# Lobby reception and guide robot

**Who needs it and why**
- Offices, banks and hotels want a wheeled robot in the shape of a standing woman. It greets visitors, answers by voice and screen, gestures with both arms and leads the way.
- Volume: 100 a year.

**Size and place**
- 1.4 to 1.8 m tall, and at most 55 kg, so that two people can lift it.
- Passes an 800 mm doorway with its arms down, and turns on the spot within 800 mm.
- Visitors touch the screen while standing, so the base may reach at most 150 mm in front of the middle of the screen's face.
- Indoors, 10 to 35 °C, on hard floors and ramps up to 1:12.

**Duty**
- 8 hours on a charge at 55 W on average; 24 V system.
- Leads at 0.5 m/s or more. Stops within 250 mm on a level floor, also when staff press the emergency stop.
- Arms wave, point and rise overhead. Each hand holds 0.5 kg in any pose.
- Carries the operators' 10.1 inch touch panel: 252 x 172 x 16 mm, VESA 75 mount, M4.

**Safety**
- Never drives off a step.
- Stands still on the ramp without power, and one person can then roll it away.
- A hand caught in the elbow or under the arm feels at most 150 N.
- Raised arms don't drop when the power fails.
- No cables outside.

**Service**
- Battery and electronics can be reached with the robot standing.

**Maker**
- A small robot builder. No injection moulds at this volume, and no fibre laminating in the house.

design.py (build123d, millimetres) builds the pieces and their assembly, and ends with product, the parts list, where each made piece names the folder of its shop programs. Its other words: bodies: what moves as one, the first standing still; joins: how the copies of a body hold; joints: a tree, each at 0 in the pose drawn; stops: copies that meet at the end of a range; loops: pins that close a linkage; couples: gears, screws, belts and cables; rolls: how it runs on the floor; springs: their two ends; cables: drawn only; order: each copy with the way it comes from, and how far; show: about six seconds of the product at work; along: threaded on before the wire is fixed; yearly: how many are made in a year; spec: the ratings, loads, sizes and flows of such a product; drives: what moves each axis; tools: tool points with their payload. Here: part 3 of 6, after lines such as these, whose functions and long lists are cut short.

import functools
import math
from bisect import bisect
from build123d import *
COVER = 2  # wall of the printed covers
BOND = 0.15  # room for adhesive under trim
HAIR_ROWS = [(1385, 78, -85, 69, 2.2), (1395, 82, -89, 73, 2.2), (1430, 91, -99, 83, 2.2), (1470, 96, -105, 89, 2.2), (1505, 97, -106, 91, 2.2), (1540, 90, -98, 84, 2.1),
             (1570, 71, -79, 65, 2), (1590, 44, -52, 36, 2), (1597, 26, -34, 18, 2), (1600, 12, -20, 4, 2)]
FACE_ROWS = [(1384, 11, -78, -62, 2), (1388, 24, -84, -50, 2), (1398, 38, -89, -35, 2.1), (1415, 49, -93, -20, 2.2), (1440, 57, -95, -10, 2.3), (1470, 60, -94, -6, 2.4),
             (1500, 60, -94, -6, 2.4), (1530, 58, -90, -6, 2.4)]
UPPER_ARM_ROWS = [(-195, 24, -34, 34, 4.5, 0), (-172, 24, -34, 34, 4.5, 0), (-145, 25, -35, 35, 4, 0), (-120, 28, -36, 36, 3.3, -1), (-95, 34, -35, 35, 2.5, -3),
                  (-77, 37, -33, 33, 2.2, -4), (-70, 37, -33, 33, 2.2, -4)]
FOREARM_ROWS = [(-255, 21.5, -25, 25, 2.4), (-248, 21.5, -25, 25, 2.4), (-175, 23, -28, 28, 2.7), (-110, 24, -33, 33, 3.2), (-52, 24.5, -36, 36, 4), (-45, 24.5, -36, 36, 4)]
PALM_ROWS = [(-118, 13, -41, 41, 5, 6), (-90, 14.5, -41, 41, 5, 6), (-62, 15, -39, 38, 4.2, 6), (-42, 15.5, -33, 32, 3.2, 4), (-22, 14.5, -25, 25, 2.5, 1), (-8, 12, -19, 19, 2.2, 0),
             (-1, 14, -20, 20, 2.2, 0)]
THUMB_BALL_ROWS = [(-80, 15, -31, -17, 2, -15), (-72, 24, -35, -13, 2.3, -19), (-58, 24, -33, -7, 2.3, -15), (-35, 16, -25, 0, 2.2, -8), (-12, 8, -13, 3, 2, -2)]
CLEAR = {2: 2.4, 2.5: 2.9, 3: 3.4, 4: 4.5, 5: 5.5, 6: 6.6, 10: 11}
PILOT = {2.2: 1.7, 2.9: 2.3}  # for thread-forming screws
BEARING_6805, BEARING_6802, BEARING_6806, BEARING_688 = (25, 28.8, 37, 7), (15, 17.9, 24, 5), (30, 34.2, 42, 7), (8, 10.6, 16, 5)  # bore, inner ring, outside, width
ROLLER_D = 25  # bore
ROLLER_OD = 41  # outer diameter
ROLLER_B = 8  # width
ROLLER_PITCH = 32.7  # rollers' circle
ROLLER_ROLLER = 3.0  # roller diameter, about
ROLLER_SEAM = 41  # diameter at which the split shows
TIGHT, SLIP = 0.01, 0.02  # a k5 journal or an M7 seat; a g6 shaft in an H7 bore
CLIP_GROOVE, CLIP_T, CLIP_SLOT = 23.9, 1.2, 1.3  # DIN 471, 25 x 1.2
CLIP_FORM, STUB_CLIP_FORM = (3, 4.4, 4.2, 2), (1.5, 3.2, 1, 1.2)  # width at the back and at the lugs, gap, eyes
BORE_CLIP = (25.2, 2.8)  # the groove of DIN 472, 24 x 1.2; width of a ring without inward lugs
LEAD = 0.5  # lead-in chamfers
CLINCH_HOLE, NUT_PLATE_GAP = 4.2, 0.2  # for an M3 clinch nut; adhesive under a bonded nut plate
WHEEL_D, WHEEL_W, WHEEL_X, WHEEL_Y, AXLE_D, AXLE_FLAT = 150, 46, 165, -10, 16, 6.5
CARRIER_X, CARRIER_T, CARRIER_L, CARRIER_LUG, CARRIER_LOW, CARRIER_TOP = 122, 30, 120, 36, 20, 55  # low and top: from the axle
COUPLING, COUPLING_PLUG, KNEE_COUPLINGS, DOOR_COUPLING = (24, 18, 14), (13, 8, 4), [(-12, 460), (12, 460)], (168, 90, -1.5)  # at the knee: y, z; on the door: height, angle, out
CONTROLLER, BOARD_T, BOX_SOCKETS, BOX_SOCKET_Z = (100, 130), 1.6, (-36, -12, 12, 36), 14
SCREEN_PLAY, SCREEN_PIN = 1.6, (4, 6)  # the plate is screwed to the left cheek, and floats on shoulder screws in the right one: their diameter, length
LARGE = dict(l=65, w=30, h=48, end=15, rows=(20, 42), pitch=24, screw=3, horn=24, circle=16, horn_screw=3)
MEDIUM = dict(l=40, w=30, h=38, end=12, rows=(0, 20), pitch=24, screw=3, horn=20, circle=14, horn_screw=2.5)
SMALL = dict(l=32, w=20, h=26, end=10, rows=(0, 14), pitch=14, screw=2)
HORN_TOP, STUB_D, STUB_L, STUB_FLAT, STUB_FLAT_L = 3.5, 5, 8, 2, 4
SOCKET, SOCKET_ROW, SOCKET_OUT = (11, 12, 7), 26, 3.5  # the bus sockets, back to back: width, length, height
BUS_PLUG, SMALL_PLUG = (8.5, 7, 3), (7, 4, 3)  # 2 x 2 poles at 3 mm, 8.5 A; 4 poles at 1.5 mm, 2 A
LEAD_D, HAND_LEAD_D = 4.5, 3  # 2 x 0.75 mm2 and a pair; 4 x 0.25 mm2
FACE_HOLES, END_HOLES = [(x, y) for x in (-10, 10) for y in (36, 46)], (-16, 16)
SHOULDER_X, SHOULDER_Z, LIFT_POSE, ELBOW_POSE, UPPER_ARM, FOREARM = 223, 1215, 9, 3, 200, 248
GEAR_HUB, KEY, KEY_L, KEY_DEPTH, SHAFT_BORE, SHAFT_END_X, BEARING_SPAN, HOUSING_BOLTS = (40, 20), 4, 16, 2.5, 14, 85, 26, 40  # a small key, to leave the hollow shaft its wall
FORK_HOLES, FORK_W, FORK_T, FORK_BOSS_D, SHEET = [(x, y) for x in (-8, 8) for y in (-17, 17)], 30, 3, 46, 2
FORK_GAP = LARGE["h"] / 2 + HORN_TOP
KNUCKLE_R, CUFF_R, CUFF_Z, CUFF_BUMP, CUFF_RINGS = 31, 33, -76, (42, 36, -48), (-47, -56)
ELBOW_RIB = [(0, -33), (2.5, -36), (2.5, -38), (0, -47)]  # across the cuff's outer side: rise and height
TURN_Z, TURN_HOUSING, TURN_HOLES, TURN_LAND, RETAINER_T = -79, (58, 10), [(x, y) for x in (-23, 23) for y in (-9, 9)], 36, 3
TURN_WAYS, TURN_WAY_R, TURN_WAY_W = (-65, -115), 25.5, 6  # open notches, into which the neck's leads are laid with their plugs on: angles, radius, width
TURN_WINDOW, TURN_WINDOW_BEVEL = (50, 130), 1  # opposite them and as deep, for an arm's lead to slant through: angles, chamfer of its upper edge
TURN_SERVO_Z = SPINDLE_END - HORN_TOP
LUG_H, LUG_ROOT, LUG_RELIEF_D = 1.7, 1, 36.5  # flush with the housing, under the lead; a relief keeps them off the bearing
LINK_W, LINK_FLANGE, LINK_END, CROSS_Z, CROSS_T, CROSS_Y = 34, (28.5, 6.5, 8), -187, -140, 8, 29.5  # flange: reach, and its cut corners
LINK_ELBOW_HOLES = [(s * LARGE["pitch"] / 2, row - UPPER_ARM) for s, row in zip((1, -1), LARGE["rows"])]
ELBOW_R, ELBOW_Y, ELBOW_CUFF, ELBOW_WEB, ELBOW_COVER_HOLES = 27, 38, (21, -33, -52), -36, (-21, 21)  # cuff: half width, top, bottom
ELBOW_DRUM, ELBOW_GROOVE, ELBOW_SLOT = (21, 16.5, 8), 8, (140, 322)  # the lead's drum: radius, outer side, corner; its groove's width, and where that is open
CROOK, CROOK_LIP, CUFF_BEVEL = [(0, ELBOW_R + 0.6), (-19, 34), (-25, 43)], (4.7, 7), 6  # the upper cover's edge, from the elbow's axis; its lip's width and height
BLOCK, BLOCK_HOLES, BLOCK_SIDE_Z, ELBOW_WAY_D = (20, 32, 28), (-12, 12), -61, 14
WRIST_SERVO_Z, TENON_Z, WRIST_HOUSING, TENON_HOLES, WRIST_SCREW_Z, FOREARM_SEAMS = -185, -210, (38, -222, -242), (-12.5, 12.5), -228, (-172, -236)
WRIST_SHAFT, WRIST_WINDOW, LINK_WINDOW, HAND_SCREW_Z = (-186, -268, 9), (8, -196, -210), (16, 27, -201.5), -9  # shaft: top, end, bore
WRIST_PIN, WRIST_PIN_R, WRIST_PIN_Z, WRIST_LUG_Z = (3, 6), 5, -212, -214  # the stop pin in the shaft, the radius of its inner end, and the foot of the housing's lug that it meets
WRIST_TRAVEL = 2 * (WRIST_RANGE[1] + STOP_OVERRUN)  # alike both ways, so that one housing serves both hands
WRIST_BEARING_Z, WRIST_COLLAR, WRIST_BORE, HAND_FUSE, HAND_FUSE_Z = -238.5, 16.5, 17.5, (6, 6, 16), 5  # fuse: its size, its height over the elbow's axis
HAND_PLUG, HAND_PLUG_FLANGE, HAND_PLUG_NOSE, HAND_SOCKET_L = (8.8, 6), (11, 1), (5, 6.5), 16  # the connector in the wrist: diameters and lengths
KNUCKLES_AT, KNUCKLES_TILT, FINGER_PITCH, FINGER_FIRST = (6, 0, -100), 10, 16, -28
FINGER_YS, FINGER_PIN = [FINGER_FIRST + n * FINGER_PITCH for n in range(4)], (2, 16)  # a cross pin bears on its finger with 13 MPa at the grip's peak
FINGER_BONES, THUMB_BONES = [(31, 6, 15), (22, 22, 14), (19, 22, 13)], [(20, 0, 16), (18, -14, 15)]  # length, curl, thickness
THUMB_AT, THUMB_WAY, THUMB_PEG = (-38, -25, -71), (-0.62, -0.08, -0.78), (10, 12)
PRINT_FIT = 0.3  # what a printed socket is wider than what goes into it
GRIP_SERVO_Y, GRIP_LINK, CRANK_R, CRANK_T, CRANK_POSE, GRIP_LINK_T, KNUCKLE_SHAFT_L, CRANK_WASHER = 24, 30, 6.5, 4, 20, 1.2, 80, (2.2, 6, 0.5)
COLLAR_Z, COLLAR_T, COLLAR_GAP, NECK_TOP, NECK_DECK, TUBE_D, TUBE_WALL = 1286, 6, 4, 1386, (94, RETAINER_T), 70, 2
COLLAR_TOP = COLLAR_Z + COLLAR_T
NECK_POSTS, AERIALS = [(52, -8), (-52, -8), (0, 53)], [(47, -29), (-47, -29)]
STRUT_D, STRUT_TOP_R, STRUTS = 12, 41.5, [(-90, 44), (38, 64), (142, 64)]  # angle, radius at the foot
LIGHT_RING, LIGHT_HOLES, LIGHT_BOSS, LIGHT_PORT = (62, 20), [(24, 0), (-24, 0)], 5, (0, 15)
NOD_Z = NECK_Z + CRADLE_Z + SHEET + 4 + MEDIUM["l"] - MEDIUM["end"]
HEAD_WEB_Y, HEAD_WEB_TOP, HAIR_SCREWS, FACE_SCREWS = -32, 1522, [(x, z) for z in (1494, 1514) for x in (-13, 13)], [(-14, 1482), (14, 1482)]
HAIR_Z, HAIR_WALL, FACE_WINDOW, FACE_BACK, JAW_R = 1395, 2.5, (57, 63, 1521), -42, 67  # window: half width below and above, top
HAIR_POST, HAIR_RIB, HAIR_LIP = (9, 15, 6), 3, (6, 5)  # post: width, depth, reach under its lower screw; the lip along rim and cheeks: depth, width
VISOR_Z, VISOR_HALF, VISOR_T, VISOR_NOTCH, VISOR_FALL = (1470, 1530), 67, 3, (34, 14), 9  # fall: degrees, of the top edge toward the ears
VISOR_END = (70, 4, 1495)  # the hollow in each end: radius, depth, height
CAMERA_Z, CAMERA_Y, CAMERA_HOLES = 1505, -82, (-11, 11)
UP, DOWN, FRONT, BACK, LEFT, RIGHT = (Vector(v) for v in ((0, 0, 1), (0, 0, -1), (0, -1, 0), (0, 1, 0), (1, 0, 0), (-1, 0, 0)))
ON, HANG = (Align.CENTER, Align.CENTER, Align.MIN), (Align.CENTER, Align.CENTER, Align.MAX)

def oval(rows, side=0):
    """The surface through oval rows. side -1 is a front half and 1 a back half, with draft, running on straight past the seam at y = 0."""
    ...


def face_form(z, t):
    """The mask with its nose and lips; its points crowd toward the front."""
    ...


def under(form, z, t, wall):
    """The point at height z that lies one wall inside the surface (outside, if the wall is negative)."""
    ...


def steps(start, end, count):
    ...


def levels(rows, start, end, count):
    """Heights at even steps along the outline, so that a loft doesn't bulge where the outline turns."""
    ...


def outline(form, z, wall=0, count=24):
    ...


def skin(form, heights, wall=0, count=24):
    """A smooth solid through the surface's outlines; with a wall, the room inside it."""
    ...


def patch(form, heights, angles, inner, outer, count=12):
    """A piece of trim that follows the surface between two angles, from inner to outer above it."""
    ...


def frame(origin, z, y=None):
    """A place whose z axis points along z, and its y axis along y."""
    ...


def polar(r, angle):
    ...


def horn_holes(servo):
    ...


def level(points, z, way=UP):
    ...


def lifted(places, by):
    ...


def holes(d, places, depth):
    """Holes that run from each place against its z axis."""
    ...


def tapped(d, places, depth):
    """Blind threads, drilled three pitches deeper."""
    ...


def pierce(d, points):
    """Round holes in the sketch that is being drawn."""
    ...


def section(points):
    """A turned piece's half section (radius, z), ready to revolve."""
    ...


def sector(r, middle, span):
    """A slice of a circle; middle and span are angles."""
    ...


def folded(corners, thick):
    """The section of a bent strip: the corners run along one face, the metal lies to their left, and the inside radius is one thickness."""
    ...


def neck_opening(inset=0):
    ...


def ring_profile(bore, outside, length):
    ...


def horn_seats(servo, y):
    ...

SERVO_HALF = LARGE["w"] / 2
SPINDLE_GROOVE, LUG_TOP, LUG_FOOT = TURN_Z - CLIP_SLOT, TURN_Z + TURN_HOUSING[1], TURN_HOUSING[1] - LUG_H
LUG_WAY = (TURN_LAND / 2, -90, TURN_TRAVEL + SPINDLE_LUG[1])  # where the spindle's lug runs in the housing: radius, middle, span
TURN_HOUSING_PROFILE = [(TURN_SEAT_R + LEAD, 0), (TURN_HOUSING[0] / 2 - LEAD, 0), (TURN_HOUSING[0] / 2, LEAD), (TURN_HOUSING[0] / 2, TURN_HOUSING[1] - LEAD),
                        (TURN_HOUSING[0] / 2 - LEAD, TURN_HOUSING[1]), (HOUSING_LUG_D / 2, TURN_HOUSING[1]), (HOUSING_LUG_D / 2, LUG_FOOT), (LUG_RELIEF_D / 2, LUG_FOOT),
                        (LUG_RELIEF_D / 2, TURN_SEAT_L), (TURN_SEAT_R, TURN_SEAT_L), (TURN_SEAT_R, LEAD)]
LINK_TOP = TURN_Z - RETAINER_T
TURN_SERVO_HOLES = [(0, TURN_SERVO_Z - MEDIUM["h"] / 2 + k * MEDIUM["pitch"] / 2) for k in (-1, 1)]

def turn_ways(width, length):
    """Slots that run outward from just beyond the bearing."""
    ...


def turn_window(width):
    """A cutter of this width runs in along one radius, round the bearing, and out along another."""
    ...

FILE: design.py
def make_turn_housing():
    with BuildPart() as housing:
        revolve(section(TURN_HOUSING_PROFILE), Axis.Z)  # 41 H7 for a crossed roller bearing, which bears 63 N m of tilt; the level arm asks for 4.6
        with BuildSketch(Plane.XY.offset(LUG_FOOT)) as way:  # what stays of the lip is the stop lug
            add(sector(*LUG_WAY))
            fillet([flank.vertices().sort_by_distance((0, 0, 0))[-1] for flank in way.edges().filter_by(GeomType.LINE)], LUG_ROOT)
        extrude(amount=LUG_H, mode=Mode.SUBTRACT)
        holes(3, level(TURN_HOLES, TURN_HOUSING[1]), TURN_HOUSING[1])
        extrude(turn_ways(TURN_WAY_W, 20), amount=TURN_HOUSING[1], mode=Mode.SUBTRACT)
        extrude(turn_window(TURN_WAY_W), amount=TURN_HOUSING[1], mode=Mode.SUBTRACT)
        extrude(Pos(0, 0, TURN_HOUSING[1]) * turn_window(TURN_WAY_W + 2 * TURN_WINDOW_BEVEL), amount=-TURN_WINDOW_BEVEL, taper=45, mode=Mode.SUBTRACT)
    return housing.part


def make_turn_retainer():
    with BuildPart() as retainer:
        with BuildSketch():
            Circle(TURN_HOUSING[0] / 2)
            pierce(TURN_LAND, [(0, 0)])
            pierce(CLEAR[3], TURN_HOLES)
            add(turn_window(TURN_WAY_W + 2), mode=Mode.SUBTRACT)
        extrude(amount=RETAINER_T)
    return retainer.part


def turn_link(end, spots):
    """An angle that hangs under the turn housing and holds a servo by its side."""
    (reach, back, across), half, top = LINK_FLANGE, LINK_W / 2, LINK_TOP
    with BuildPart() as link:
        with BuildSketch(Plane.XZ):
            add(folded([(reach, top), (SERVO_HALF, top), (SERVO_HALF, end)], SHEET))
        extrude(amount=half, both=True)
        fillet(link.edges().filter_by(Axis.X).group_by(Axis.Z)[0], 4)
        with BuildSketch(Plane.XY.offset(top)):  # the flange's corners are cut, to stay inside the cover
            for s in (-1, 1):
                Polygon(*[(reach, s * half), (reach - back, s * half), (reach, s * (half - across))][::s], align=None)
        extrude(amount=-SHEET, mode=Mode.SUBTRACT)
        holes(CLEAR[3], level([p for p in TURN_HOLES if p[0] > 0], top), SHEET)
        holes(CLEAR[3], [frame((SERVO_HALF + SHEET, y, z), LEFT) for y, z in spots], SHEET)
    return link.part


UPPER_LINK_HOLES = TURN_SERVO_HOLES + LINK_ELBOW_HOLES + [(0, CROSS_Z)]


def make_upper_arm_link():
    with BuildPart() as link:
        add(turn_link(LINK_END, UPPER_LINK_HOLES))
        with BuildSketch(Plane.YZ):  # open to the end, for the elbow servo's sockets and plugs
            with Locations((0, LINK_END)):
                RectangleRounded(SOCKET[0] + 2, 2 * (SOCKET_ROW + SOCKET[1] / 2 + 14 - UPPER_ARM - LINK_END), 3)
        extrude(amount=40, mode=Mode.SUBTRACT)
    return link.part


def make_neck_link():
    return turn_link(TURN_SERVO_Z - MEDIUM["h"], TURN_SERVO_HOLES)


# ================================================================ upper arm
def make_cross_piece():
    with BuildPart() as cross:
        with BuildSketch() as flat:
            Rectangle(2 * SERVO_HALF, 16)
            Rectangle(12, 2 * CROSS_Y)
            fillet(flat.vertices().filter_by(lambda v: abs(v.X) < 7 and abs(v.Y) < 9), 4)
        extrude(amount=CROSS_T / 2, both=True)
        holes(3, [frame((SERVO_HALF, 0, 0), LEFT)], 2 * SERVO_HALF)
        tapped(3, [frame((0, s * CROSS_Y, 0), (0, s, 0)) for s in (-1, 1)], 8)
    return cross.part


UPPER_COVER_SCREWS = [frame((0, s * (CROSS_Y + 3), CROSS_Z), (0, s, 0)) for s in (-1, 1)]

def make_upper_arm_cover():
    form = oval(UPPER_ARM_ROWS)
    with BuildPart() as lip:  # a broad, blunt edge in the crook of the elbow
        with BuildSketch(Plane.XZ):
            with Locations((0, -UPPER_ARM)):
                Polygon((0, 0), *[(x, z + CROOK_LIP[1]) for x, z in CROOK], (CROOK[-1][0], 0), align=None)
        extrude(amount=50, both=True)
        add(skin(form, steps(-UPPER_ARM - 1, CROSS_Z, 6), CROOK_LIP[0], 32), mode=Mode.SUBTRACT)
    with BuildPart() as room:
        add(skin(form, steps(-193, CUFF_Z + 2, 10), COVER, 32))
        add(lip.part, mode=Mode.SUBTRACT)
    with BuildPart() as cover:
        add(skin(form, steps(-190, CUFF_Z - 0.8, 10), count=32))
        add(room.part, mode=Mode.SUBTRACT)
        with BuildSketch(Plane.XZ):  # room for the elbow; folded right up, the cuff's bevel stays 10 from this one
            with Locations((0, -UPPER_ARM)):
                Circle(ELBOW_R + 0.8)
                Polygon((0, 0), *CROOK, (CROOK[-1][0], 0), align=None)
        extrude(amount=50, both=True, mode=Mode.SUBTRACT)
        with Locations(*[at * Pos(0, 0, -3) for at in UPPER_COVER_SCREWS]):
            Cylinder(5, 4.7, align=ON)
        holes(CLEAR[3], UPPER_COVER_SCREWS, 3)
        holes(6.2, [at * Pos(0, 0, 6) for at in UPPER_COVER_SCREWS], 6)
    return cover.part


# ================================================================ elbow and forearm: built round the elbow's axis
BARREL_SCREWS = level([(0, y) for y in END_HOLES], -LARGE["end"] - 5, DOWN)
ELBOW_FORK_Z = ELBOW_WEB - FORK_T


def make_elbow_barrel():
    """The hand's lead comes down the servo's outer side, and winds onto the drum in the groove as the forearm folds."""
    r, (drum_r, drum_side, corner) = ELBOW_R - 0.5, ELBOW_DRUM
    with BuildSketch() as drum:
        Circle(drum_r)
        split(bisect_by=Plane.YZ.offset(drum_side), keep=Keep.BOTTOM)
        fillet(drum.vertices().group_by(Axis.X)[-1], corner)
    with BuildPart() as barrel:
        with BuildSketch(Plane.XZ):
            Circle(r)
            Circle(r - COVER, mode=Mode.SUBTRACT)
            Rectangle(43, 40, align=(Align.CENTER, Align.MIN), mode=Mode.SUBTRACT)
        extrude(amount=FORK_GAP - 0.5, both=True)
        with BuildSketch(Plane.XZ):  # a saddle round the servo's end, up to the link on one side and the fuse on the other
            Circle(r - 0.5)
            with Locations((0, -LARGE["end"] - PRINT_FIT)):
                RectangleRounded(LARGE["w"] + 2 * PRINT_FIT, 2 * r, 4 + PRINT_FIT, align=(Align.CENTER, Align.MIN), mode=Mode.SUBTRACT)
            with Locations((-r, UPPER_ARM + LINK_END - 2), (r, HAND_FUSE_Z - HAND_FUSE[2] / 2 - 2)):
                Rectangle(2 * r, 2 * r, align=(Align.CENTER, Align.MIN), mode=Mode.SUBTRACT)
        extrude(amount=ELBOW_GROOVE / 2 + COVER, both=True)
        with BuildSketch(Plane.XZ):
            Circle(r - 1.2)
            Polygon((0, 0), *[polar(60, a) for a in steps(*ELBOW_SLOT, 3)], align=None)
            add(drum.sketch, mode=Mode.SUBTRACT)
        extrude(amount=ELBOW_GROOVE / 2, both=True, mode=Mode.SUBTRACT)
        with Locations(*[at * Pos(0, 0, -5) for at in BARREL_SCREWS]):
            Cylinder(5, r - LARGE["end"] - 1, align=ON)
        holes(CLEAR[3], BARREL_SCREWS, 5)
        holes(6.2, [at * Pos(0, 0, 10) for at in BARREL_SCREWS], 10)
    return barrel.part


def make_elbow_fork():
    out = FORK_GAP + FORK_T
    with BuildPart() as fork:
        with BuildSketch(Plane.YZ):
            add(folded([(-out, FORK_W / 2), (-out, ELBOW_FORK_Z), (out, ELBOW_FORK_Z), (out, FORK_W / 2)], FORK_T))
        extrude(amount=FORK_W / 2, both=True)
        fillet(fork.edges().filter_by(Axis.Y).group_by(Axis.Z)[-1], FORK_W / 2 - 1)
        holes(CLEAR[3], horn_seats(LARGE, out) + level([(0, y) for y in BLOCK_HOLES], ELBOW_WEB), FORK_T)
        holes(3, level([(0, y) for y in ELBOW_COVER_HOLES], ELBOW_WEB), FORK_T)
        holes(ELBOW_WAY_D + 0.4, level([(0, 0)], ELBOW_WEB), FORK_T)  # clear of the cable bush, which the link block centres
    return fork.part


def make_elbow_cover():
    half, top, bottom = ELBOW_CUFF
    floor, sill = ELBOW_FORK_Z - 3, ELBOW_WEB + 1
    with BuildPart() as cover:
        with BuildSketch(Plane.XZ) as keyhole:
            Circle(ELBOW_R)
            Polygon((-half - 4, -10), (-half, top), (-half, bottom), (half, bottom), (half, top), (half + 4, -10), align=None)
        extrude(amount=ELBOW_Y, both=True)
        fillet([e for face in cover.faces().filter_by(Axis.Y) for e in face.edges() if e.center().Z > bottom + 1], 1.5)
        with BuildSketch(Plane.XZ):
            Polygon(*[(half + rise, z) for rise, z in ELBOW_RIB], align=None)
        extrude(amount=ELBOW_Y - 2, both=True)
        with BuildSketch(Plane.XZ):  # open and bevelled toward the body; on the outer side the cuff rises to the barrel
            Polygon((-half - 2, sill - CUFF_BEVEL - 2), (CUFF_BEVEL - half, sill), (0, sill), (0, -16), (40, -16), (40, 40), (-40, 40), (-40, top), align=None)
            Circle(ELBOW_R + 0.2)
        extrude(amount=FORK_GAP, both=True, mode=Mode.SUBTRACT)
        with Locations((0, 0, ELBOW_FORK_Z)):  # it slides up over the fork and its screws
            Box(FORK_W + 0.6, 2 * (FORK_GAP + FORK_T + 0.3), 80, align=ON, mode=Mode.SUBTRACT)
            Box(19, 2 * (FORK_GAP + FORK_T + 3), 80, align=ON, mode=Mode.SUBTRACT)
        with BuildSketch(Plane.XY.offset(bottom)):  # spigot for the forearm's cover
            add(Face(outline(oval(FOREARM_ROWS), bottom - 4, COVER + 0.3, 32)).translate((0, 0, 4 - bottom)))
            Rectangle(2 * half, 80, mode=Mode.INTERSECT)
        extrude(amount=-4)
        with BuildSketch(Plane.XY.offset(floor)):
            RectangleRounded(2 * half - 5, 58, 10)
        extrude(amount=-30, mode=Mode.SUBTRACT)
        with Locations((0, 0, floor)):
            Box(BLOCK[0] + 0.6, BLOCK[1] + 0.6, 8, mode=Mode.SUBTRACT)
        holes(CLEAR[3], level([(0, y) for y in ELBOW_COVER_HOLES], ELBOW_FORK_Z), 3)
    return cover.part


def make_link_block():
    with BuildPart() as block:
        Box(*BLOCK, align=HANG)
        tapped(3, level([(0, y) for y in BLOCK_HOLES], 0), 8)
        holes(3, [frame((BLOCK[0] / 2, y, BLOCK_SIDE_Z - ELBOW_FORK_Z), LEFT) for y in BLOCK_HOLES], BLOCK[0])
        holes(ELBOW_WAY_D, level([(0, 0)], 0), BLOCK[2])
    return block.part


WRIST_SERVO_HOLES = [(0, WRIST_SERVO_Z + SMALL["h"] / 2 + k * SMALL["pitch"] / 2) for k in (-1, 1)]
TENON_SCREW_Z = WRIST_LUG_Z - 3
FOREARM_LINK_HOLES = [(y, BLOCK_SIDE_Z) for y in BLOCK_HOLES] + [(y, TENON_SCREW_Z) for y in TENON_HOLES]


def make_forearm_link():
    top, end = BLOCK_SIDE_Z + 5, WRIST_HOUSING[1] + 0.5
    with BuildPart() as link:
        with BuildSketch():
            with Locations((0, (top + end) / 2)):
                RectangleRounded(BLOCK[1] + 2, top - end, 4)
            with Locations((0, (top + WRIST_SERVO_Z + SMALL["h"]) / 2 - 5)):
                SlotOverall(72, 16, rotation=90, mode=Mode.SUBTRACT)
            with Locations((0, LINK_WINDOW[2])):  # the hand's cable and the stop pin sweep past here as the wrist turns
                RectangleRounded(*LINK_WINDOW[:2], 4, mode=Mode.SUBTRACT)
            pierce(CLEAR[3], FOREARM_LINK_HOLES)
            pierce(CLEAR[2], WRIST_SERVO_HOLES)
        extrude(amount=SHEET)
    return link.part


WRIST_R, WRIST_SEAT_R, WRIST_SEAT_TOP, WRIST_GROOVE = WRIST_HOUSING[0] / 2, (BEARING_6802[2] - TIGHT) / 2, WRIST_BEARING_Z + BEARING_6802[3], WRIST_BEARING_Z - CLIP_SLOT
WRIST_HOUSING_PROFILE = [(BEARING_6802[2] / 2 + LEAD, WRIST_HOUSING[2]), (WRIST_R - LEAD, WRIST_HOUSING[2]), (WRIST_R, WRIST_HOUSING[2] + LEAD), (WRIST_R, TENON_Z), (WRIST_BORE / 2, TENON_Z),
                         (WRIST_BORE / 2, WRIST_SEAT_TOP + 1), (10.5, WRIST_SEAT_TOP + 1), (10.5, WRIST_SEAT_TOP), (WRIST_SEAT_R, WRIST_SEAT_TOP), (WRIST_SEAT_R, WRIST_HOUSING[2] + LEAD)]
WRIST_SHAFT_R, WRIST_END_R = (BEARING_6802[0] + TIGHT) / 2, (BEARING_6802[0] - 0.1) / 2  # tight only in the bearing, up to the collar that carries the hand
WRIST_SHAFT_PROFILE = [(WRIST_SHAFT[2] / 2, WRIST_SHAFT[1]), (WRIST_END_R - LEAD, WRIST_SHAFT[1]), (WRIST_END_R, WRIST_SHAFT[1] + LEAD), (WRIST_END_R, WRIST_BEARING_Z - 1.5),
                       (WRIST_SHAFT_R, WRIST_BEARING_Z - LEAD), (WRIST_SHAFT_R, WRIST_SEAT_TOP), (WRIST_COLLAR / 2, WRIST_SEAT_TOP), (WRIST_COLLAR / 2, WRIST_SHAFT[0] - LEAD),
                       (WRIST_COLLAR / 2 - LEAD, WRIST_SHAFT[0]), (STUB_D / 2, WRIST_SHAFT[0]), (STUB_D / 2, WRIST_WINDOW[1] + 1), (WRIST_SHAFT[2] / 2, WRIST_WINDOW[1] + 1)]
WRIST_SET_Z = WRIST_SERVO_Z - STUB_L + STUB_FLAT_L / 2
WRIST_PIN_HOLE = frame((0, WRIST_COLLAR / 2, WRIST_PIN_Z), BACK)


def make_wrist_housing():
    with BuildPart() as housing:
        revolve(section(WRIST_HOUSING_PROFILE), Axis.Z)  # 24 M7 for a 6802 bearing
        holes(BORE_CLIP[0], level([(0, 0)], WRIST_BEARING_Z), CLIP_SLOT)
        with Locations(*[(s * (BLOCK[0] / 2 + 10), 0, WRIST_HOUSING[1]) for s in (-1, 1)]):  # a tenon between the links
            Box(20, 50, 20, align=ON, mode=Mode.SUBTRACT)
        with BuildSketch(Plane.XY.offset(WRIST_LUG_Z)):  # the stop pin's way; what stays is its lug
            add(sector(WRIST_R, 90, WRIST_TRAVEL))
            offset(amount=WRIST_PIN[0] / 2)
        extrude(amount=TENON_Z - WRIST_LUG_Z, mode=Mode.SUBTRACT)
        holes(3, [frame((BLOCK[0] / 2, y, TENON_SCREW_Z), LEFT) for y in TENON_HOLES], BLOCK[0])
        holes(3, [frame(way * WRIST_R + UP * WRIST_SCREW_Z, way) for way in (BACK, LEFT)], 2 * WRIST_R)
    return housing.part


def make_wrist_shaft():
    width, top, bottom = WRIST_WINDOW
    with BuildPart() as shaft:
        revolve(section(WRIST_SHAFT_PROFILE), Axis.Z)
        with BuildSketch(Plane.XZ):  # the hand's plug passes here, and its lead is tied fast
            with Locations((0, (top + bottom) / 2)):
                SlotOverall(top - bottom, width, rotation=90)
        extrude(amount=10, mode=Mode.SUBTRACT)
        holes(3, [frame((0, -9, WRIST_SET_Z), FRONT), frame((-9, 0, HAND_SCREW_Z - FOREARM), RIGHT)], 9)
        holes(WRIST_PIN[0] - TIGHT, [WRIST_PIN_HOLE], WRIST_COLLAR / 2)
    return shaft.part


FOREARM_COVER_SCREWS = [frame((0, s * (WRIST_R + 5), WRIST_SCREW_Z), (0, s, 0)) for s in (-1, 1)]
FOREARM_SIDE_SCREWS = [frame((s * (WRIST_R + 2), 0, WRIST_SCREW_Z), (s, 0, 0)) for s in (-1, 1)]


def make_forearm_cover():
    form = oval(FOREARM_ROWS)
    with BuildPart() as cover:
        add(skin(form, steps(-FOREARM, ELBOW_CUFF[2], 8), count=32))
        add(skin(form, steps(-FOREARM + COVER, ELBOW_CUFF[2] + 2, 8), COVER, 32), mode=Mode.SUBTRACT)
        for z in FOREARM_SEAMS:  # the ring seams above the wrist
            with BuildSketch(Plane.XY.offset(z)):
                Rectangle(80, 80)
                add(Face(outline(form, z, 0.6, 32)).translate((0, 0, -z)), mode=Mode.SUBTRACT)
            extrude(amount=1, mode=Mode.SUBTRACT)
        holes(BEARING_6802[0] + 3, level([(0, 0)], -FOREARM, DOWN), COVER)
        for screws, wall in ((FOREARM_COVER_SCREWS, 5), (FOREARM_SIDE_SCREWS, 2)):
            with Locations(*[at * Pos(0, 0, -wall) for at in screws]):
                Cylinder(4.5, wall + 0.2, align=ON)
            holes(CLEAR[3], screws, wall)
            holes(6.2, [at * Pos(0, 0, 6) for at in screws], 6)
    return cover.part


# ================================================================ hand: the left one, built from the wrist, its palm toward -x
def knuckle_line(hand):
    """On the knuckle shaft; hand is 1 for the left and -1 for the right."""
    return Pos(KNUCKLES_AT) * Rot(hand * KNUCKLES_TILT, 0, 0)


def thumb_root(hand):
    way = Vector(THUMB_WAY[0], hand * THUMB_WAY[1], THUMB_WAY[2]).normalized()
    return frame((THUMB_AT[0], hand * THUMB_AT[1], THUMB_AT[2]), -way, (BACK - way * way.Y).normalized())


def palm_screws(hand):
    return [knuckle_line(hand) * frame((-SMALL["w"] / 2 - 2, hand * (GRIP_SERVO_Y - SMALL["h"] / 2 + SMALL["pitch"] / 2), GRIP_LINK + row), RIGHT) for row in SMALL["rows"]]


HAND_SCREW = frame((-BEARING_6802[0] / 2 - 3, 0, HAND_SCREW_Z), RIGHT)
LEAD_ROOM = [(-21, 50), (16, 50), (16, 66), (0, 66), (-14, 60)]  # over the servo, from the knuckle line
CRANK_Y = GRIP_SERVO_Y + STUB_L - CRANK_T
POCKET_FROM, POCKET_TO = FINGER_FIRST - FINGER_PITCH / 2 - 0.5, CRANK_Y + CRANK_T + 3.6


def make_palm_left():
    line, half = knuckle_line(1), SMALL["w"] / 2
    with BuildPart() as palm:
        add(skin(oval(PALM_ROWS), steps(-118, -1, 14), count=32))
        add(skin(oval(THUMB_BALL_ROWS), levels(THUMB_BALL_ROWS, -80, -12, 9), count=16))
        with BuildSketch(Plane(line * Location(Plane.XZ))):  # trimmed at the knuckles, with a lug at each end
            Polygon((-20, 9), (0, 9), (0, 3), (20, 3), (20, -40), (-20, -40), align=None)
            Circle(8, mode=Mode.SUBTRACT)
        extrude(amount=60, both=True, mode=Mode.SUBTRACT)
        with BuildSketch(Plane(line * Location(Plane.YZ)).offset(-half)):  # pocket for fingers, linkage, servo and its spare lead
            Polygon((POCKET_FROM, -20), (POCKET_TO, -20), (POCKET_TO, GRIP_LINK + 8), (GRIP_SERVO_Y + 0.3, GRIP_LINK + 8), (GRIP_SERVO_Y + 0.3, GRIP_LINK + 22.3),
                    (LEAD_ROOM[0][0], GRIP_LINK + 22.3), (POCKET_FROM, 14), align=None)
        extrude(amount=2 * half + PRINT_FIT, mode=Mode.SUBTRACT)
        holes(STUB_D + PRINT_FIT, [line * frame((0, 50, 0), BACK)], 100)
        holes(BEARING_6802[0] + PRINT_FIT, level([(0, 0)], 0), -FOREARM - WRIST_SHAFT[1])
        holes(WRIST_SHAFT[2], level([(0, 0)], 0), 36)
        holes(HAND_PLUG_FLANGE[0] + PRINT_FIT, level([(0, 0)], 0), 2 * HAND_PLUG_FLANGE[1] - FOREARM - WRIST_SHAFT[1])
        with BuildSketch(Plane(line * Location(Plane.YZ)).offset(-half)):  # the lead's way
            Polygon(*LEAD_ROOM, align=None)
        extrude(amount=half + 1, mode=Mode.SUBTRACT)
        holes(CLEAR[3], [HAND_SCREW], 5)
        holes(6.2, [HAND_SCREW * Pos(0, 0, 8)], 8)
        holes(CLEAR[2], palm_screws(1), 3)
        holes(4.4, [at * Pos(0, 0, 30) for at in palm_screws(1)], 30)
        holes(22, [thumb_root(1) * Rot(180, 0, 0) * Pos(0, 0, 20)], 20)  # seat and socket of the thumb
        holes(THUMB_PEG[0] + PRINT_FIT, [thumb_root(1) * Rot(180, 0, 0)], THUMB_PEG[1] + 0.5)
    return palm.part


def make_palm_right():
    with BuildPart() as palm:
        add(make_palm_left())
        mirror(about=Plane.XZ, mode=Mode.REPLACE)
    return palm.part


def bones(rows, width):
    """Finger bones hanging from the origin, each curled against the last, with a round hinge between them and a round tip."""
    at = Location()
    for k, (length, curl, thick) in enumerate(rows):
        at, w = at * Rot(0, curl, 0), width - 0.6 * k
        with Locations(at):
            add(Solid.make_cylinder(thick / 2 - 0.6, w - 5, Plane((0, (w - 5) / 2, 0), z_dir=FRONT)))
            add(Solid.make_cylinder(2, w - 2, Plane((0, (w - 2) / 2, 0), z_dir=FRONT)))
            last = k == len(rows) - 1
            bone = Solid.make_box(thick, w, length - (0 if last else 5), Plane((-thick / 2, -w / 2, -length + (-2.5 if last else 2.5))))
            bone = bone.fillet(5, bone.edges().filter_by(Axis.Z) + (bone.edges().group_by(Axis.Z)[0] if last else []))
            add(bone)
        at = at * Pos(0, 0, -length)


def d_hole(play):
    """Across z, for the 5 mm shaft with its flat toward -x."""
    with BuildSketch() as hole:
        Circle(STUB_D / 2 + play)
        with Locations((-STUB_FLAT - play, 0)):
            Rectangle(2, 8, align=(Align.MAX, Align.CENTER), mode=Mode.SUBTRACT)
    return hole.sketch


FINGER_PIN_SEAT = Rot(0, -CRANK_POSE, 0) * frame(RIGHT * FINGER_PIN[1] / 2, RIGHT)
SHAFT_PIN_HOLES = [frame((-STUB_FLAT, 0, -y), RIGHT) for y in FINGER_YS]


def make_finger():
    """Its three bones are printed as one and close at the knuckle"""
    with BuildPart() as finger:
        bones(FINGER_BONES, FINGER_PITCH - 1.2)
        with Locations(Rot(90, 0, 0)):
            Cylinder(8, FINGER_PITCH - 0.1)
        with BuildSketch(Plane.XZ):
            with Locations(Rot(0, 0, CRANK_POSE)):
                add(d_hole(0.08))
        extrude(amount=FINGER_PITCH, both=True, mode=Mode.SUBTRACT)
        holes(FINGER_PIN[0], lifted([FINGER_PIN_SEAT], 2), FINGER_PIN[1] + 4)
    return finger.part


def make_thumb():
    with BuildPart() as thumb:
        bones(THUMB_BONES, 16)
        Cylinder(10, 20, align=ON, mode=Mode.SUBTRACT)
        Cylinder(THUMB_PEG[0] / 2, THUMB_PEG[1], align=ON)
    return thumb.part


def make_knuckle_shaft():
    with BuildPart() as shaft:
        extrude(d_hole(0), amount=KNUCKLE_SHAFT_L / 2, both=True)
        holes(FINGER_PIN[0], SHAFT_PIN_HOLES, STUB_D)
    return shaft.part


CRANK_SET = frame((-STUB_FLAT - 4, 0, 0), RIGHT)


def make_grip_crank():
    """Its set screw bears on the flat; with that loose and the fingers' pins driven out, the knuckle shaft draws out."""
    with BuildPart() as crank:
        with BuildSketch():
            with Locations((CRANK_R / 2 - 1.5, 0)):
                SlotOverall(CRANK_R + 9, 12)
            add(d_hole(0.05), mode=Mode.SUBTRACT)
            pierce(2, [(CRANK_R, 0)])
        extrude(amount=CRANK_T / 2, both=True)
        holes(2, [CRANK_SET * Pos(0, 0, 1)], 5.5)
    return crank.part


def make_grip_link():
    eyes = [(0, k * GRIP_LINK / 2) for k in (-1, 1)]
    with BuildPart() as link:
        with BuildSketch():
            Rectangle(4, GRIP_LINK)  # slim, to pass the crank's washer
            with Locations(*eyes):
                Circle(3)
            pierce(3.1, eyes)
        extrude(amount=GRIP_LINK_T / 2, both=True)
    return link.part


# ================================================================ neck and head
STRUT_TOPS = [polar(STRUT_TOP_R, angle) for angle, _ in STRUTS]


def make_neck_cage():
    with BuildPart() as cage:
        with BuildSketch(Plane.XY.offset(COLLAR_Z)):
            add(neck_opening(COLLAR_GAP))
        extrude(amount=COLLAR_T)
        for (angle, foot), top in zip(STRUTS, STRUT_TOPS):
            with BuildSketch(Plane((*polar(foot, angle), COLLAR_TOP)), Plane((*top, NECK_TOP - 1))):
                Circle(STRUT_D / 2 - 0.5)
            loft()
        with Locations((0, 0, COLLAR_TOP)):
            Cylinder(TUBE_D / 2 + 4, 8, align=ON)
        with Locations((0, 0, NECK_TOP)):
            Cylinder(NECK_DECK[0] / 2 + 0.5, 6, align=HANG)
        holes(TUBE_D + 0.4, level([(0, 0)], NECK_TOP), NECK_TOP - COLLAR_TOP)
        with Locations(*level(LIGHT_HOLES, COLLAR_TOP)):
            Cylinder(3.5, LIGHT_BOSS, align=ON)
        holes(PILOT[2.9], level(LIGHT_HOLES, COLLAR_TOP + LIGHT_BOSS) + level(STRUT_TOPS, NECK_TOP), 9)
        holes(30, level([(0, 0)], COLLAR_TOP), COLLAR_T)
        holes(CLEAR[5], level(NECK_POSTS, COLLAR_TOP), COLLAR_T)
        holes(CLEAR[6], level(AERIALS, COLLAR_TOP), COLLAR_T)
    return cage.part


def make_light_tube():
    with BuildPart() as tube:
        revolve(section(ring_profile(TUBE_D - 2 * TUBE_WALL, TUBE_D, NECK_TOP - COLLAR_TOP)), Axis.Z)
    return tube.part


def make_light_ring_board():
    with BuildPart() as ring:
        with BuildSketch():
            Circle(LIGHT_RING[0] / 2)
            pierce(LIGHT_RING[1], [(0, 0)])
            pierce(3.2, LIGHT_HOLES)
        extrude(amount=BOARD_T)
    return ring.part


def make_neck_deck():
    with BuildPart() as deck:
        with BuildSketch():
            Circle(NECK_DECK[0] / 2)
            pierce(TURN_LAND, [(0, 0)])  # it is the bearing's retainer too
            pierce(CLEAR[3], TURN_HOLES + STRUT_TOPS)
            add(turn_ways(BUS_PLUG[0] + 1, 20), mode=Mode.SUBTRACT)  # a plug passes beside the housing
        extrude(amount=NECK_DECK[1])
    return deck.part


HEAD_FORK = MEDIUM["h"] / 2 + HORN_TOP + SHEET
NOD_SCREWS = [frame((s * HEAD_FORK, y, NOD_Z + z), (s, 0, 0)) for s in (-1, 1) for y, z in horn_holes(MEDIUM)]


CAMERA_WAY = frame((0, HEAD_WEB_Y + SHEET, NOD_Z + 22), BACK)


def make_head_bracket():
    with BuildPart() as bracket:
        with BuildSketch(Plane.XY.offset(NOD_Z - 12)):
            add(folded([(-HEAD_FORK, 12), (-HEAD_FORK, HEAD_WEB_Y), (HEAD_FORK, HEAD_WEB_Y), (HEAD_FORK, 12)], SHEET))
        extrude(amount=HEAD_WEB_TOP - NOD_Z + 12)
        with BuildSketch(Plane.YZ) as cheek:
            Polygon((-50, NOD_Z - 12), (12, NOD_Z - 12), (12, NOD_Z + 12), (HEAD_WEB_Y + 13, HEAD_WEB_TOP), (-50, HEAD_WEB_TOP), align=None)
            fillet(cheek.vertices().group_by(Axis.X)[-1], 8)
        extrude(amount=40, both=True, mode=Mode.INTERSECT)
        holes(CLEAR[2.5], NOD_SCREWS, SHEET)
        holes(CLEAR[3], [frame((x, HEAD_WEB_Y, z), FRONT) for x, z in HAIR_SCREWS], SHEET)
        holes(CLINCH_HOLE, [frame((x, HEAD_WEB_Y, z), FRONT) for x, z in FACE_SCREWS], SHEET)
        holes(SHAFT_BORE, [CAMERA_WAY], SHEET)
    return bracket.part


def make_hair():
    form, (low, high, top), web = oval(HAIR_ROWS), FACE_WINDOW, HEAD_WEB_Y + SHEET
    (width, depth, below), (post_x, lowest), (lip_depth, lip_width) = HAIR_POST, HAIR_SCREWS[1], HAIR_LIP
    foot, over, crown = lowest - below, HEAD_WEB_TOP + 1, HAIR_ROWS[-1][0]
    with BuildPart() as lip:
        with BuildSketch(Plane.XZ):
            Polygon((-low - lip_width, HAIR_Z), (low + lip_width, HAIR_Z), (high + lip_width, VISOR_Z[0]), (high + lip_width, top), (-high - lip_width, top), (-high - lip_width, VISOR_Z[0]), align=None)
        extrude(amount=120)
        with Locations((0, 0, HAIR_Z + lip_width)):
            Box(240, 240, lip_width + 2, align=HANG)
        add(skin(form, steps(HAIR_Z - 5, top + 5, 10), lip_depth), mode=Mode.SUBTRACT)
    with BuildPart() as room:
        add(skin(form, levels(HAIR_ROWS, HAIR_Z - 5, crown - 5, 20), HAIR_WALL))
        add(lip.part, mode=Mode.SUBTRACT)
        with Locations(*[(s * post_x, web + depth / 2, foot) for s in (-1, 1)]):  # two posts
            Box(width, depth, crown - foot, align=ON, mode=Mode.SUBTRACT)
        with BuildSketch(*[Plane.YZ.offset(s * post_x) for s in (-1, 1)]):  # ribs tie them to the brow and the back of the head
            Polygon((web + 1, foot), (web + depth, foot), (110, over), (110, crown), (-120, crown), (-120, over + 20), (web + 1, over), align=None)
        extrude(amount=HAIR_RIB / 2, both=True, mode=Mode.SUBTRACT)
        with BuildSketch(Plane.XZ.offset(-web - depth / 2)):  # and to each other and the temples
            Polygon((-post_x, foot), (post_x, foot), (post_x, over), (110, over), (110, crown), (-110, crown), (-110, over), (-post_x, over), align=None)
        extrude(amount=HAIR_RIB / 2, both=True, mode=Mode.SUBTRACT)
    with BuildPart() as hair:
        add(skin(form, levels(HAIR_ROWS, HAIR_Z, crown, 20)))
        add(room.part, mode=Mode.SUBTRACT)
        with BuildSketch(Plane.XZ.offset(-FACE_BACK)):
            Polygon((-low, HAIR_Z - 1), (low, HAIR_Z - 1), (high, VISOR_Z[0]), (high, top), (-high, top), (-high, VISOR_Z[0]), align=None)
        extrude(amount=120, mode=Mode.SUBTRACT)
        holes(PILOT[2.9], [frame((x, web, z), FRONT) for x, z in HAIR_SCREWS], depth - 2)
    return hair.part


FACE_SEATS = [frame((x, HEAD_WEB_Y - 4, z), FRONT) for x, z in FACE_SCREWS]
CAMERA_SEATS = [frame((x, CAMERA_Y, CAMERA_Z), BACK) for x in CAMERA_HOLES]


def make_face():
    with BuildPart() as face:
        add(skin(face_form, levels(FACE_ROWS, 1384, FACE_WINDOW[2] - 2, 46), count=40))
        add(skin(oval(FACE_ROWS), levels(FACE_ROWS, 1388, FACE_WINDOW[2] + 2, 16), HAIR_WALL), mode=Mode.SUBTRACT)
        split(bisect_by=Plane.XZ.offset(-FACE_BACK))
        holes(2 * JAW_R, level([(0, 0)], 1408), 30)  # room for the neck under the jaw
        with Locations(*[at * Pos(0, 0, -4) for at in FACE_SEATS]):  # screw towers behind the visor
            Cylinder(5, 60.3, align=ON)
        holes(CLEAR[3], FACE_SEATS, 4)
        holes(6.4, [at * Pos(0, 0, 70) for at in FACE_SEATS], 70)
        with Locations(*CAMERA_SEATS):
            Cylinder(3, 10, align=HANG)
        holes(PILOT[2.2], CAMERA_SEATS, 7)
        holes(13, [frame((0, -100, CAMERA_Z), FRONT)], 20)
    return face.part

def make_visor():
    (width, height), (radius, depth, z) = VISOR_NOTCH, VISOR_END
    end = under(oval(HAIR_ROWS), z, math.radians(VISOR_HALF - 90), -VISOR_T)
    with BuildPart() as visor:
        add(patch(oval(HAIR_ROWS), steps(*VISOR_Z, 5), (-90 - VISOR_HALF, -90 + VISOR_HALF), BOND, VISOR_T, 16))
        with BuildSketch(Plane.XZ) as notch:
            Polygon((-width / 2 - 4, VISOR_Z[0] - 3), (width / 2 + 4, VISOR_Z[0] - 3), (0, VISOR_Z[0] + height), align=None)
            fillet(notch.vertices().sort_by(Axis.Y)[-1], 6)
        extrude(amount=130, mode=Mode.SUBTRACT)
        with BuildSketch(Plane.YZ):
            with Locations((end.Y + radius - depth, end.Z)):
                Circle(radius)
        extrude(amount=130, both=True, mode=Mode.SUBTRACT)
        split(bisect_by=Plane((0, HAIR_ROWS[4][2], VISOR_Z[1] - 1)).rotated((-VISOR_FALL, 0, 0)), keep=Keep.BOTTOM)
    return visor.part


# ================================================================ bought parts, drawn by their outside
HEADS = {"ISO4762": {2: (3.8, 2, 1.5), 2.5: (4.5, 2.5, 2), 3: (5.5, 3, 2.5), 4: (7, 4, 3), 5: (8.5, 5, 4), 6: (10, 6, 5)},  # head, its height, key
         "ISO7380": {2.5: (4.7, 1.3, 1.5), 3: (5.7, 1.65, 2), 4: (7.6, 2.2, 2.5), 5: (9.5, 2.75, 3)}, "TAPPING": {2.2: (4.2, 1.8, 1.3), 2.9: (5.5, 2.4, 1.8)}}


@functools.cache
def make_screw(name):
    """From its name, such as ISO4762 M3x8."""
    kind, size = name.split()
    d, length = map(float, size.lstrip("M").split("x"))
    across, high, key = HEADS[kind][d]
    head = [(across / 2, 0.9 * high), (0.45 * across, high)] if kind == "ISO4762" else [(across / 2, 0.15 * high), (0.4 * across, 0.65 * high), (0.22 * across, high)]
    tip = (0.1 * d, 0.8 * d) if kind == "TAPPING" else (0.38 * d, 0.12 * d)
    with BuildPart() as screw:
        revolve(section([(0, -length), (tip[0], -length), (d / 2, tip[1] - length), (d / 2, 0), (across / 2, 0), *head, (0, high)]), Axis.Z)
        with BuildSketch(Plane.XY.offset(high)):
            RegularPolygon(key / 2, 6, major_radius=False)
        extrude(amount=-0.55 * high, mode=Mode.SUBTRACT)
    return screw.part


def make_set_screw(d, length):
    with BuildPart() as screw:
        revolve(section([(0, -length), (0.38 * d, -length), (d / 2, 0.12 * d - length), (d / 2, 0), (0, 0)]), Axis.Z)
        with BuildSketch():
            RegularPolygon(d / 4, 6, major_radius=False)
        extrude(amount=-0.6 * d, mode=Mode.SUBTRACT)
    return screw.part


def make_nut(d, flats, high):
    with BuildPart() as nut:
        with BuildSketch():
            RegularPolygon(flats / 2, 6, major_radius=False)
            pierce(d, [(0, 0)])
        extrude(amount=high)
    return nut.part


def turned(points):
    with BuildPart() as part:
        revolve(section(points), Axis.Z)
    return part.part


def make_lock_nut(d, flats, hexagon, high):
    """The nylon ring sits in a collar on the hexagon."""
    with BuildPart() as nut:
        add(make_nut(d, flats, hexagon))
        revolve(section([(d / 2, hexagon), (0.47 * flats, hexagon), (0.4 * flats, high), (d / 2, high)]), Axis.Z)
    return nut.part


def make_flange_nut():
    """DIN 6923 M10; the teeth under its flange are left off"""
    with BuildPart() as nut:
        add(make_nut(10, 15, 10))
        revolve(section([(5, 0), (10.9, 0), (10.9, 1.5), (7.4, 3), (5, 3)]), Axis.Z)
    return nut.part


def make_clinch_nut():
    return turned([(1.5, -0.9), (CLINCH_HOLE / 2, -0.9), (CLINCH_HOLE / 2, 0), (3.15, 0), (3.15, 1.5), (1.5, 1.5)])


def make_nut_plate():
    return turned([(1.5, 0), (6, 0), (6, 1), (3, 1), (3, 4), (1.5, 4)])


def make_inner_ring(bearing):
    return turned(ring_profile(bearing[0], bearing[1], bearing[3]))


def make_outer_ring(bearing):
    return turned(ring_profile(bearing[1] + 0.4, bearing[2], bearing[3]))


def make_roller_outer_ring():
    p, h, c = ROLLER_PITCH / 2, ROLLER_ROLLER * 0.707, ROLLER_B / 2
    with BuildPart() as ring:
        with BuildSketch(Plane.XZ):
            Polygon((p + 0.25, 0), (ROLLER_OD / 2, 0), (ROLLER_OD / 2, ROLLER_B), (p + 0.25, ROLLER_B), (p + 0.25, c + h), (p + 0.25 + h, c), (p + 0.25, c - h), align=None)  # the V is the rollers' track
        revolve(axis=Axis.Z)
        chamfer(ring.edges().filter_by(GeomType.CIRCLE).group_by(SortBy.RADIUS)[-1], ROLLER_B * 0.05)
        with BuildSketch(Plane.XZ):  # the seam of the split ring
            with Locations((ROLLER_SEAM / 2, c)):
                Rectangle(0.8, ROLLER_B * 0.04)
        revolve(axis=Axis.Z, mode=Mode.SUBTRACT)
    return ring.part


def make_roller_inner_ring():
    p, h, c = ROLLER_PITCH / 2, ROLLER_ROLLER * 0.707, ROLLER_B / 2
    with BuildPart() as ring:
        with BuildSketch(Plane.XZ):
            Polygon((ROLLER_D / 2, 0), (p - 0.25, 0), (p - 0.25, c - h), (p, c - h), (p + h, c), (p, c + h), (p - 0.25, c + h), (p - 0.25, ROLLER_B), (ROLLER_D / 2, ROLLER_B), align=None)  # the row of crossed rollers is drawn as one ridge on this ring
        revolve(axis=Axis.Z)
        chamfer(ring.edges().filter_by(GeomType.CIRCLE).group_by(SortBy.RADIUS)[0], ROLLER_B * 0.05)
    return ring.part


def make_pad(width, height, thick):
    with BuildPart() as pad:
        with BuildSketch():
            RectangleRounded(width, height, 2)
        extrude(amount=thick)
    return pad.part


def make_grommet(hole, bore, panel):
    """The panel lies below z = 0; the tapered lip is pushed through it."""
    r = hole / 2
    return turned([(bore / 2, -panel - 2), (r - 0.5, -panel - 2), (r + 0.8, -panel - 0.4), (r + 0.8, -panel), (r, -panel), (r, 0), (r + 2.5, 0), (r + 2.5, 1.2), (r + 1.7, 2), (bore / 2, 2)])


def make_cable_bush(hole):
    r = hole / 2 - 0.03
    return turned([(r - 1, -8), (r, -8), (r, 0), (r + 1.5, 0), (r + 1.5, 1), (r - 0.3, 1), (r - 1, 0.3)])


def make_neck_sleeve():
    """It keeps a lead off the edges of deck and housing."""
    r, length = TURN_WAY_W / 2 - 0.03, NECK_DECK[1] + TURN_HOUSING[1] + 1
    return turned([(r - 0.4, 0), (r, 0), (r, length), (r - 0.4, length)])


def make_circlip(groove=CLIP_GROOVE, thick=CLIP_T, form=CLIP_FORM):
    inner, (width, lug, gap, eye) = groove / 2, form
    with BuildPart() as ring:
        with BuildSketch():
            with Locations((0, 0.2 * width)):
                Circle(inner + 0.8 * width)
            with Locations((0, -0.6 * inner)):
                Rectangle(gap + 4 * eye, inner + lug, align=(Align.CENTER, Align.MAX))
            Circle(inner + lug, mode=Mode.INTERSECT)
            Circle(inner, mode=Mode.SUBTRACT)
            Rectangle(gap, 2 * inner, align=(Align.CENTER, Align.MAX), mode=Mode.SUBTRACT)
            pierce(eye, [(s * (gap / 2 + eye), -inner - 0.42 * lug) for s in (-1, 1)])
        extrude(amount=thick)
    return ring.part


def make_bore_circlip():
    groove, width = BORE_CLIP
    with BuildPart() as ring:
        with BuildSketch():
            Circle(groove / 2)
            Circle(groove / 2 - width, mode=Mode.SUBTRACT)
            Rectangle(5, groove, align=(Align.CENTER, Align.MAX), mode=Mode.SUBTRACT)
        extrude(amount=CLIP_T)
    return ring.part


def make_key():
    with BuildPart() as key:
        with BuildSketch():
            SlotOverall(KEY_L, KEY)
        extrude(amount=KEY)
    return key.part


def servo_threads(servo):
    """The case's tapped holes as (diameter, place, depth); the output's axis is z and its face lies on z = 0."""
    middle = -servo["h"] / 2
    spots = [frame((s * servo["w"] / 2, row, middle + k * servo["pitch"] / 2), (s, 0, 0)) for s in (-1, 1) for row in servo["rows"] for k in (-1, 1)]
    if servo is LARGE:
        spots += level(FACE_HOLES, 0) + [frame((0, -servo["end"], middle + z), FRONT) for z in END_HOLES]
    return [(servo["screw"], at, 7 if servo is LARGE else 5) for at in spots]


def horn_threads(servo, idler):
    faces = [(HORN_TOP, UP)] + [(-servo["h"] - HORN_TOP, DOWN)] * idler
    return [(servo["horn_screw"], at, 3) for z, way in faces for at in level(horn_holes(servo), z, way)] + [(3, frame((0, 0, z), way), 8) for z, way in faces]


def servo_sockets(servo):
    """The mouths of the two bus sockets, z pointing out of them."""
    middle = -servo["h"] / 2
    if servo is LARGE:
        return [frame((servo["w"] / 2 + SOCKET_OUT, SOCKET_ROW + k * SOCKET[1] / 2, middle), (0, k, 0), LEFT) for k in (-1, 1)]
    if servo is MEDIUM:
        return [frame((0, -servo["end"] - SOCKET_OUT, middle + k * SOCKET[1] / 2), (0, 0, k), FRONT) for k in (-1, 1)]
    return [frame((0, y, -servo["h"]), DOWN, BACK) for y in (15, 7)]


def socket(places, size=SMALL_PLUG):
    """The recess of a keyed plug."""
    with Locations(*places):
        Box(*size, align=HANG, mode=Mode.SUBTRACT)


def make_servo_case(servo):
    with BuildPart() as case:
        with BuildSketch():
            with Locations((0, servo["l"] / 2 - servo["end"])):
                RectangleRounded(servo["w"], servo["l"], 4)
            pierce(8.1 if "horn" in servo else STUB_D + 0.1, [(0, 0)])
        extrude(amount=-servo["h"])
        if "horn" in servo:
            with Locations(servo_sockets(servo)[0] * Pos(0, -SOCKET_OUT, 0)):
                Box(SOCKET[0], SOCKET[2], SOCKET[1], align=(Align.CENTER, Align.MIN, Align.MAX))
        socket(servo_sockets(servo), BUS_PLUG if "horn" in servo else SMALL_PLUG)
        for d, at, depth in servo_threads(servo):
            holes(d, [at], depth)
    return case.part


def make_servo_output(servo, idler):
    """Shaft with its horn, and with a second horn at the back if it carries a fork. That one floats endwise, and so follows the fork's width."""
    r, end = (servo["horn"] - 2 * SLIP) / 2, -servo["h"]
    back = [(4, end - 0.5), (r, end - 0.5), (r, end - HORN_TOP + LEAD), (r - LEAD, end - HORN_TOP), (0, end - HORN_TOP)] if idler else [(4, end), (0, end)]
    with BuildPart() as output:
        revolve(section([(0, HORN_TOP), (r - LEAD, HORN_TOP), (r, HORN_TOP - LEAD), (r, 0.5), (4, 0.5), *back]), Axis.Z)
        for d, at, depth in horn_threads(servo, idler):
            holes(d, [at], depth)
    return output.part


def make_small_servo_output():
    with BuildPart() as output:
        with Locations((0, 0, STUB_L)):
            Cylinder(STUB_D / 2, STUB_L + SMALL["h"], align=HANG)
        with Locations((-STUB_FLAT, 0, STUB_L)):
            Box(2, 8, STUB_FLAT_L, align=(Align.MAX, Align.CENTER, Align.MAX), mode=Mode.SUBTRACT)
        holes(2, level([(0, 0)], STUB_L), 6)
    return output.part


HAND_FUSE_ENDS = [frame((0, 0, s * HAND_FUSE[2] / 2), (0, 0, s)) for s in (1, -1)]


def make_hand_fuse():
    with BuildPart() as holder:
        Box(*HAND_FUSE)
        fillet(holder.edges().filter_by(Axis.Z), 0.5)
        holes(HAND_LEAD_D + 0.5, HAND_FUSE_ENDS, 3)
    return holder.part


def make_hand_socket():
    """Its flange lies under the wrist shaft's end."""
    r, (flange, thick), (nose, deep) = HAND_PLUG[0] / 2, HAND_PLUG_FLANGE, HAND_PLUG_NOSE
    return turned([(0, deep), (nose / 2 + 0.1, deep), (nose / 2 + 0.1, LEAD - thick), (nose / 2 + 0.1 + LEAD, -thick), (flange / 2, -thick), (flange / 2, 0), (r, 0), (r, HAND_SOCKET_L / 2),
                   (r - 1, HAND_SOCKET_L / 2 + 1), (r - 1, HAND_SOCKET_L), (0, HAND_SOCKET_L)])


def make_hand_plug():
    """It enters the socket as the hand is pushed onto the shaft; its key and pins are left off"""
    (d, length), (flange, thick), (nose, high) = HAND_PLUG, HAND_PLUG_FLANGE, HAND_PLUG_NOSE
    return turned([(0, -length), (d / 2 - LEAD, -length), (d / 2, LEAD - length), (d / 2, 0), (flange / 2, 0), (flange / 2, thick), (nose / 2, thick), (nose / 2, thick + high - LEAD),
                   (nose / 2 - LEAD, thick + high), (0, thick + high)])


def make_spring_pin():
    r, length = FINGER_PIN[0] / 2 + SLIP, FINGER_PIN[1]
    return turned([(r / 2, -length), (r - 0.2, -length), (r, LEAD - length), (r, -LEAD), (r - 0.2, 0), (r / 2, 0)])


def make_screen_pin():
    """A shoulder screw; z = 0 is its shoulder's end."""
    r, length = SCREEN_PIN[0] / 2, SCREEN_PIN[1]
    with BuildPart() as screw:
        revolve(section([(0, -4), (1.2, -4), (1.5, -3.7), (1.5, 0), (r, 0), (r, length), (3.5, length), (3.5, length + 3), (0, length + 3)]), Axis.Z)
        with BuildSketch(Plane.XY.offset(length + 3)):
            RegularPolygon(1, 6, major_radius=False)
        extrude(amount=-2, mode=Mode.SUBTRACT)
    return screw.part


COUPLING_TOP, COUPLING_END = frame((5, 0, COUPLING[2]), UP, RIGHT), frame((-COUPLING[0] / 2, 0, COUPLING[2] / 2), RIGHT, UP)


def make_coupling():
    with BuildPart() as coupling:
        Box(*COUPLING, align=ON)
        fillet(coupling.edges().filter_by(Axis.Z), 1.5)
        socket([COUPLING_TOP, COUPLING_END], COUPLING_PLUG)
    return coupling.part


def make_shoulder_screw():
    with BuildPart() as screw:
        revolve(section([(0, -3.5), (1, -3.5), (1, 0), (1.5, 0), (1.5, GRIP_LINK_T + 0.5), (2.5, GRIP_LINK_T + 0.5), (2.5, 3.2), (0, 3.2)]), Axis.Z)
        with BuildSketch(Plane.XY.offset(3.2)):
            RegularPolygon(0.75, 6, major_radius=False)
        extrude(amount=-1, mode=Mode.SUBTRACT)
    return screw.part


AXLE_END = CARRIER_X - CARRIER_T / 2 - WHEEL_X
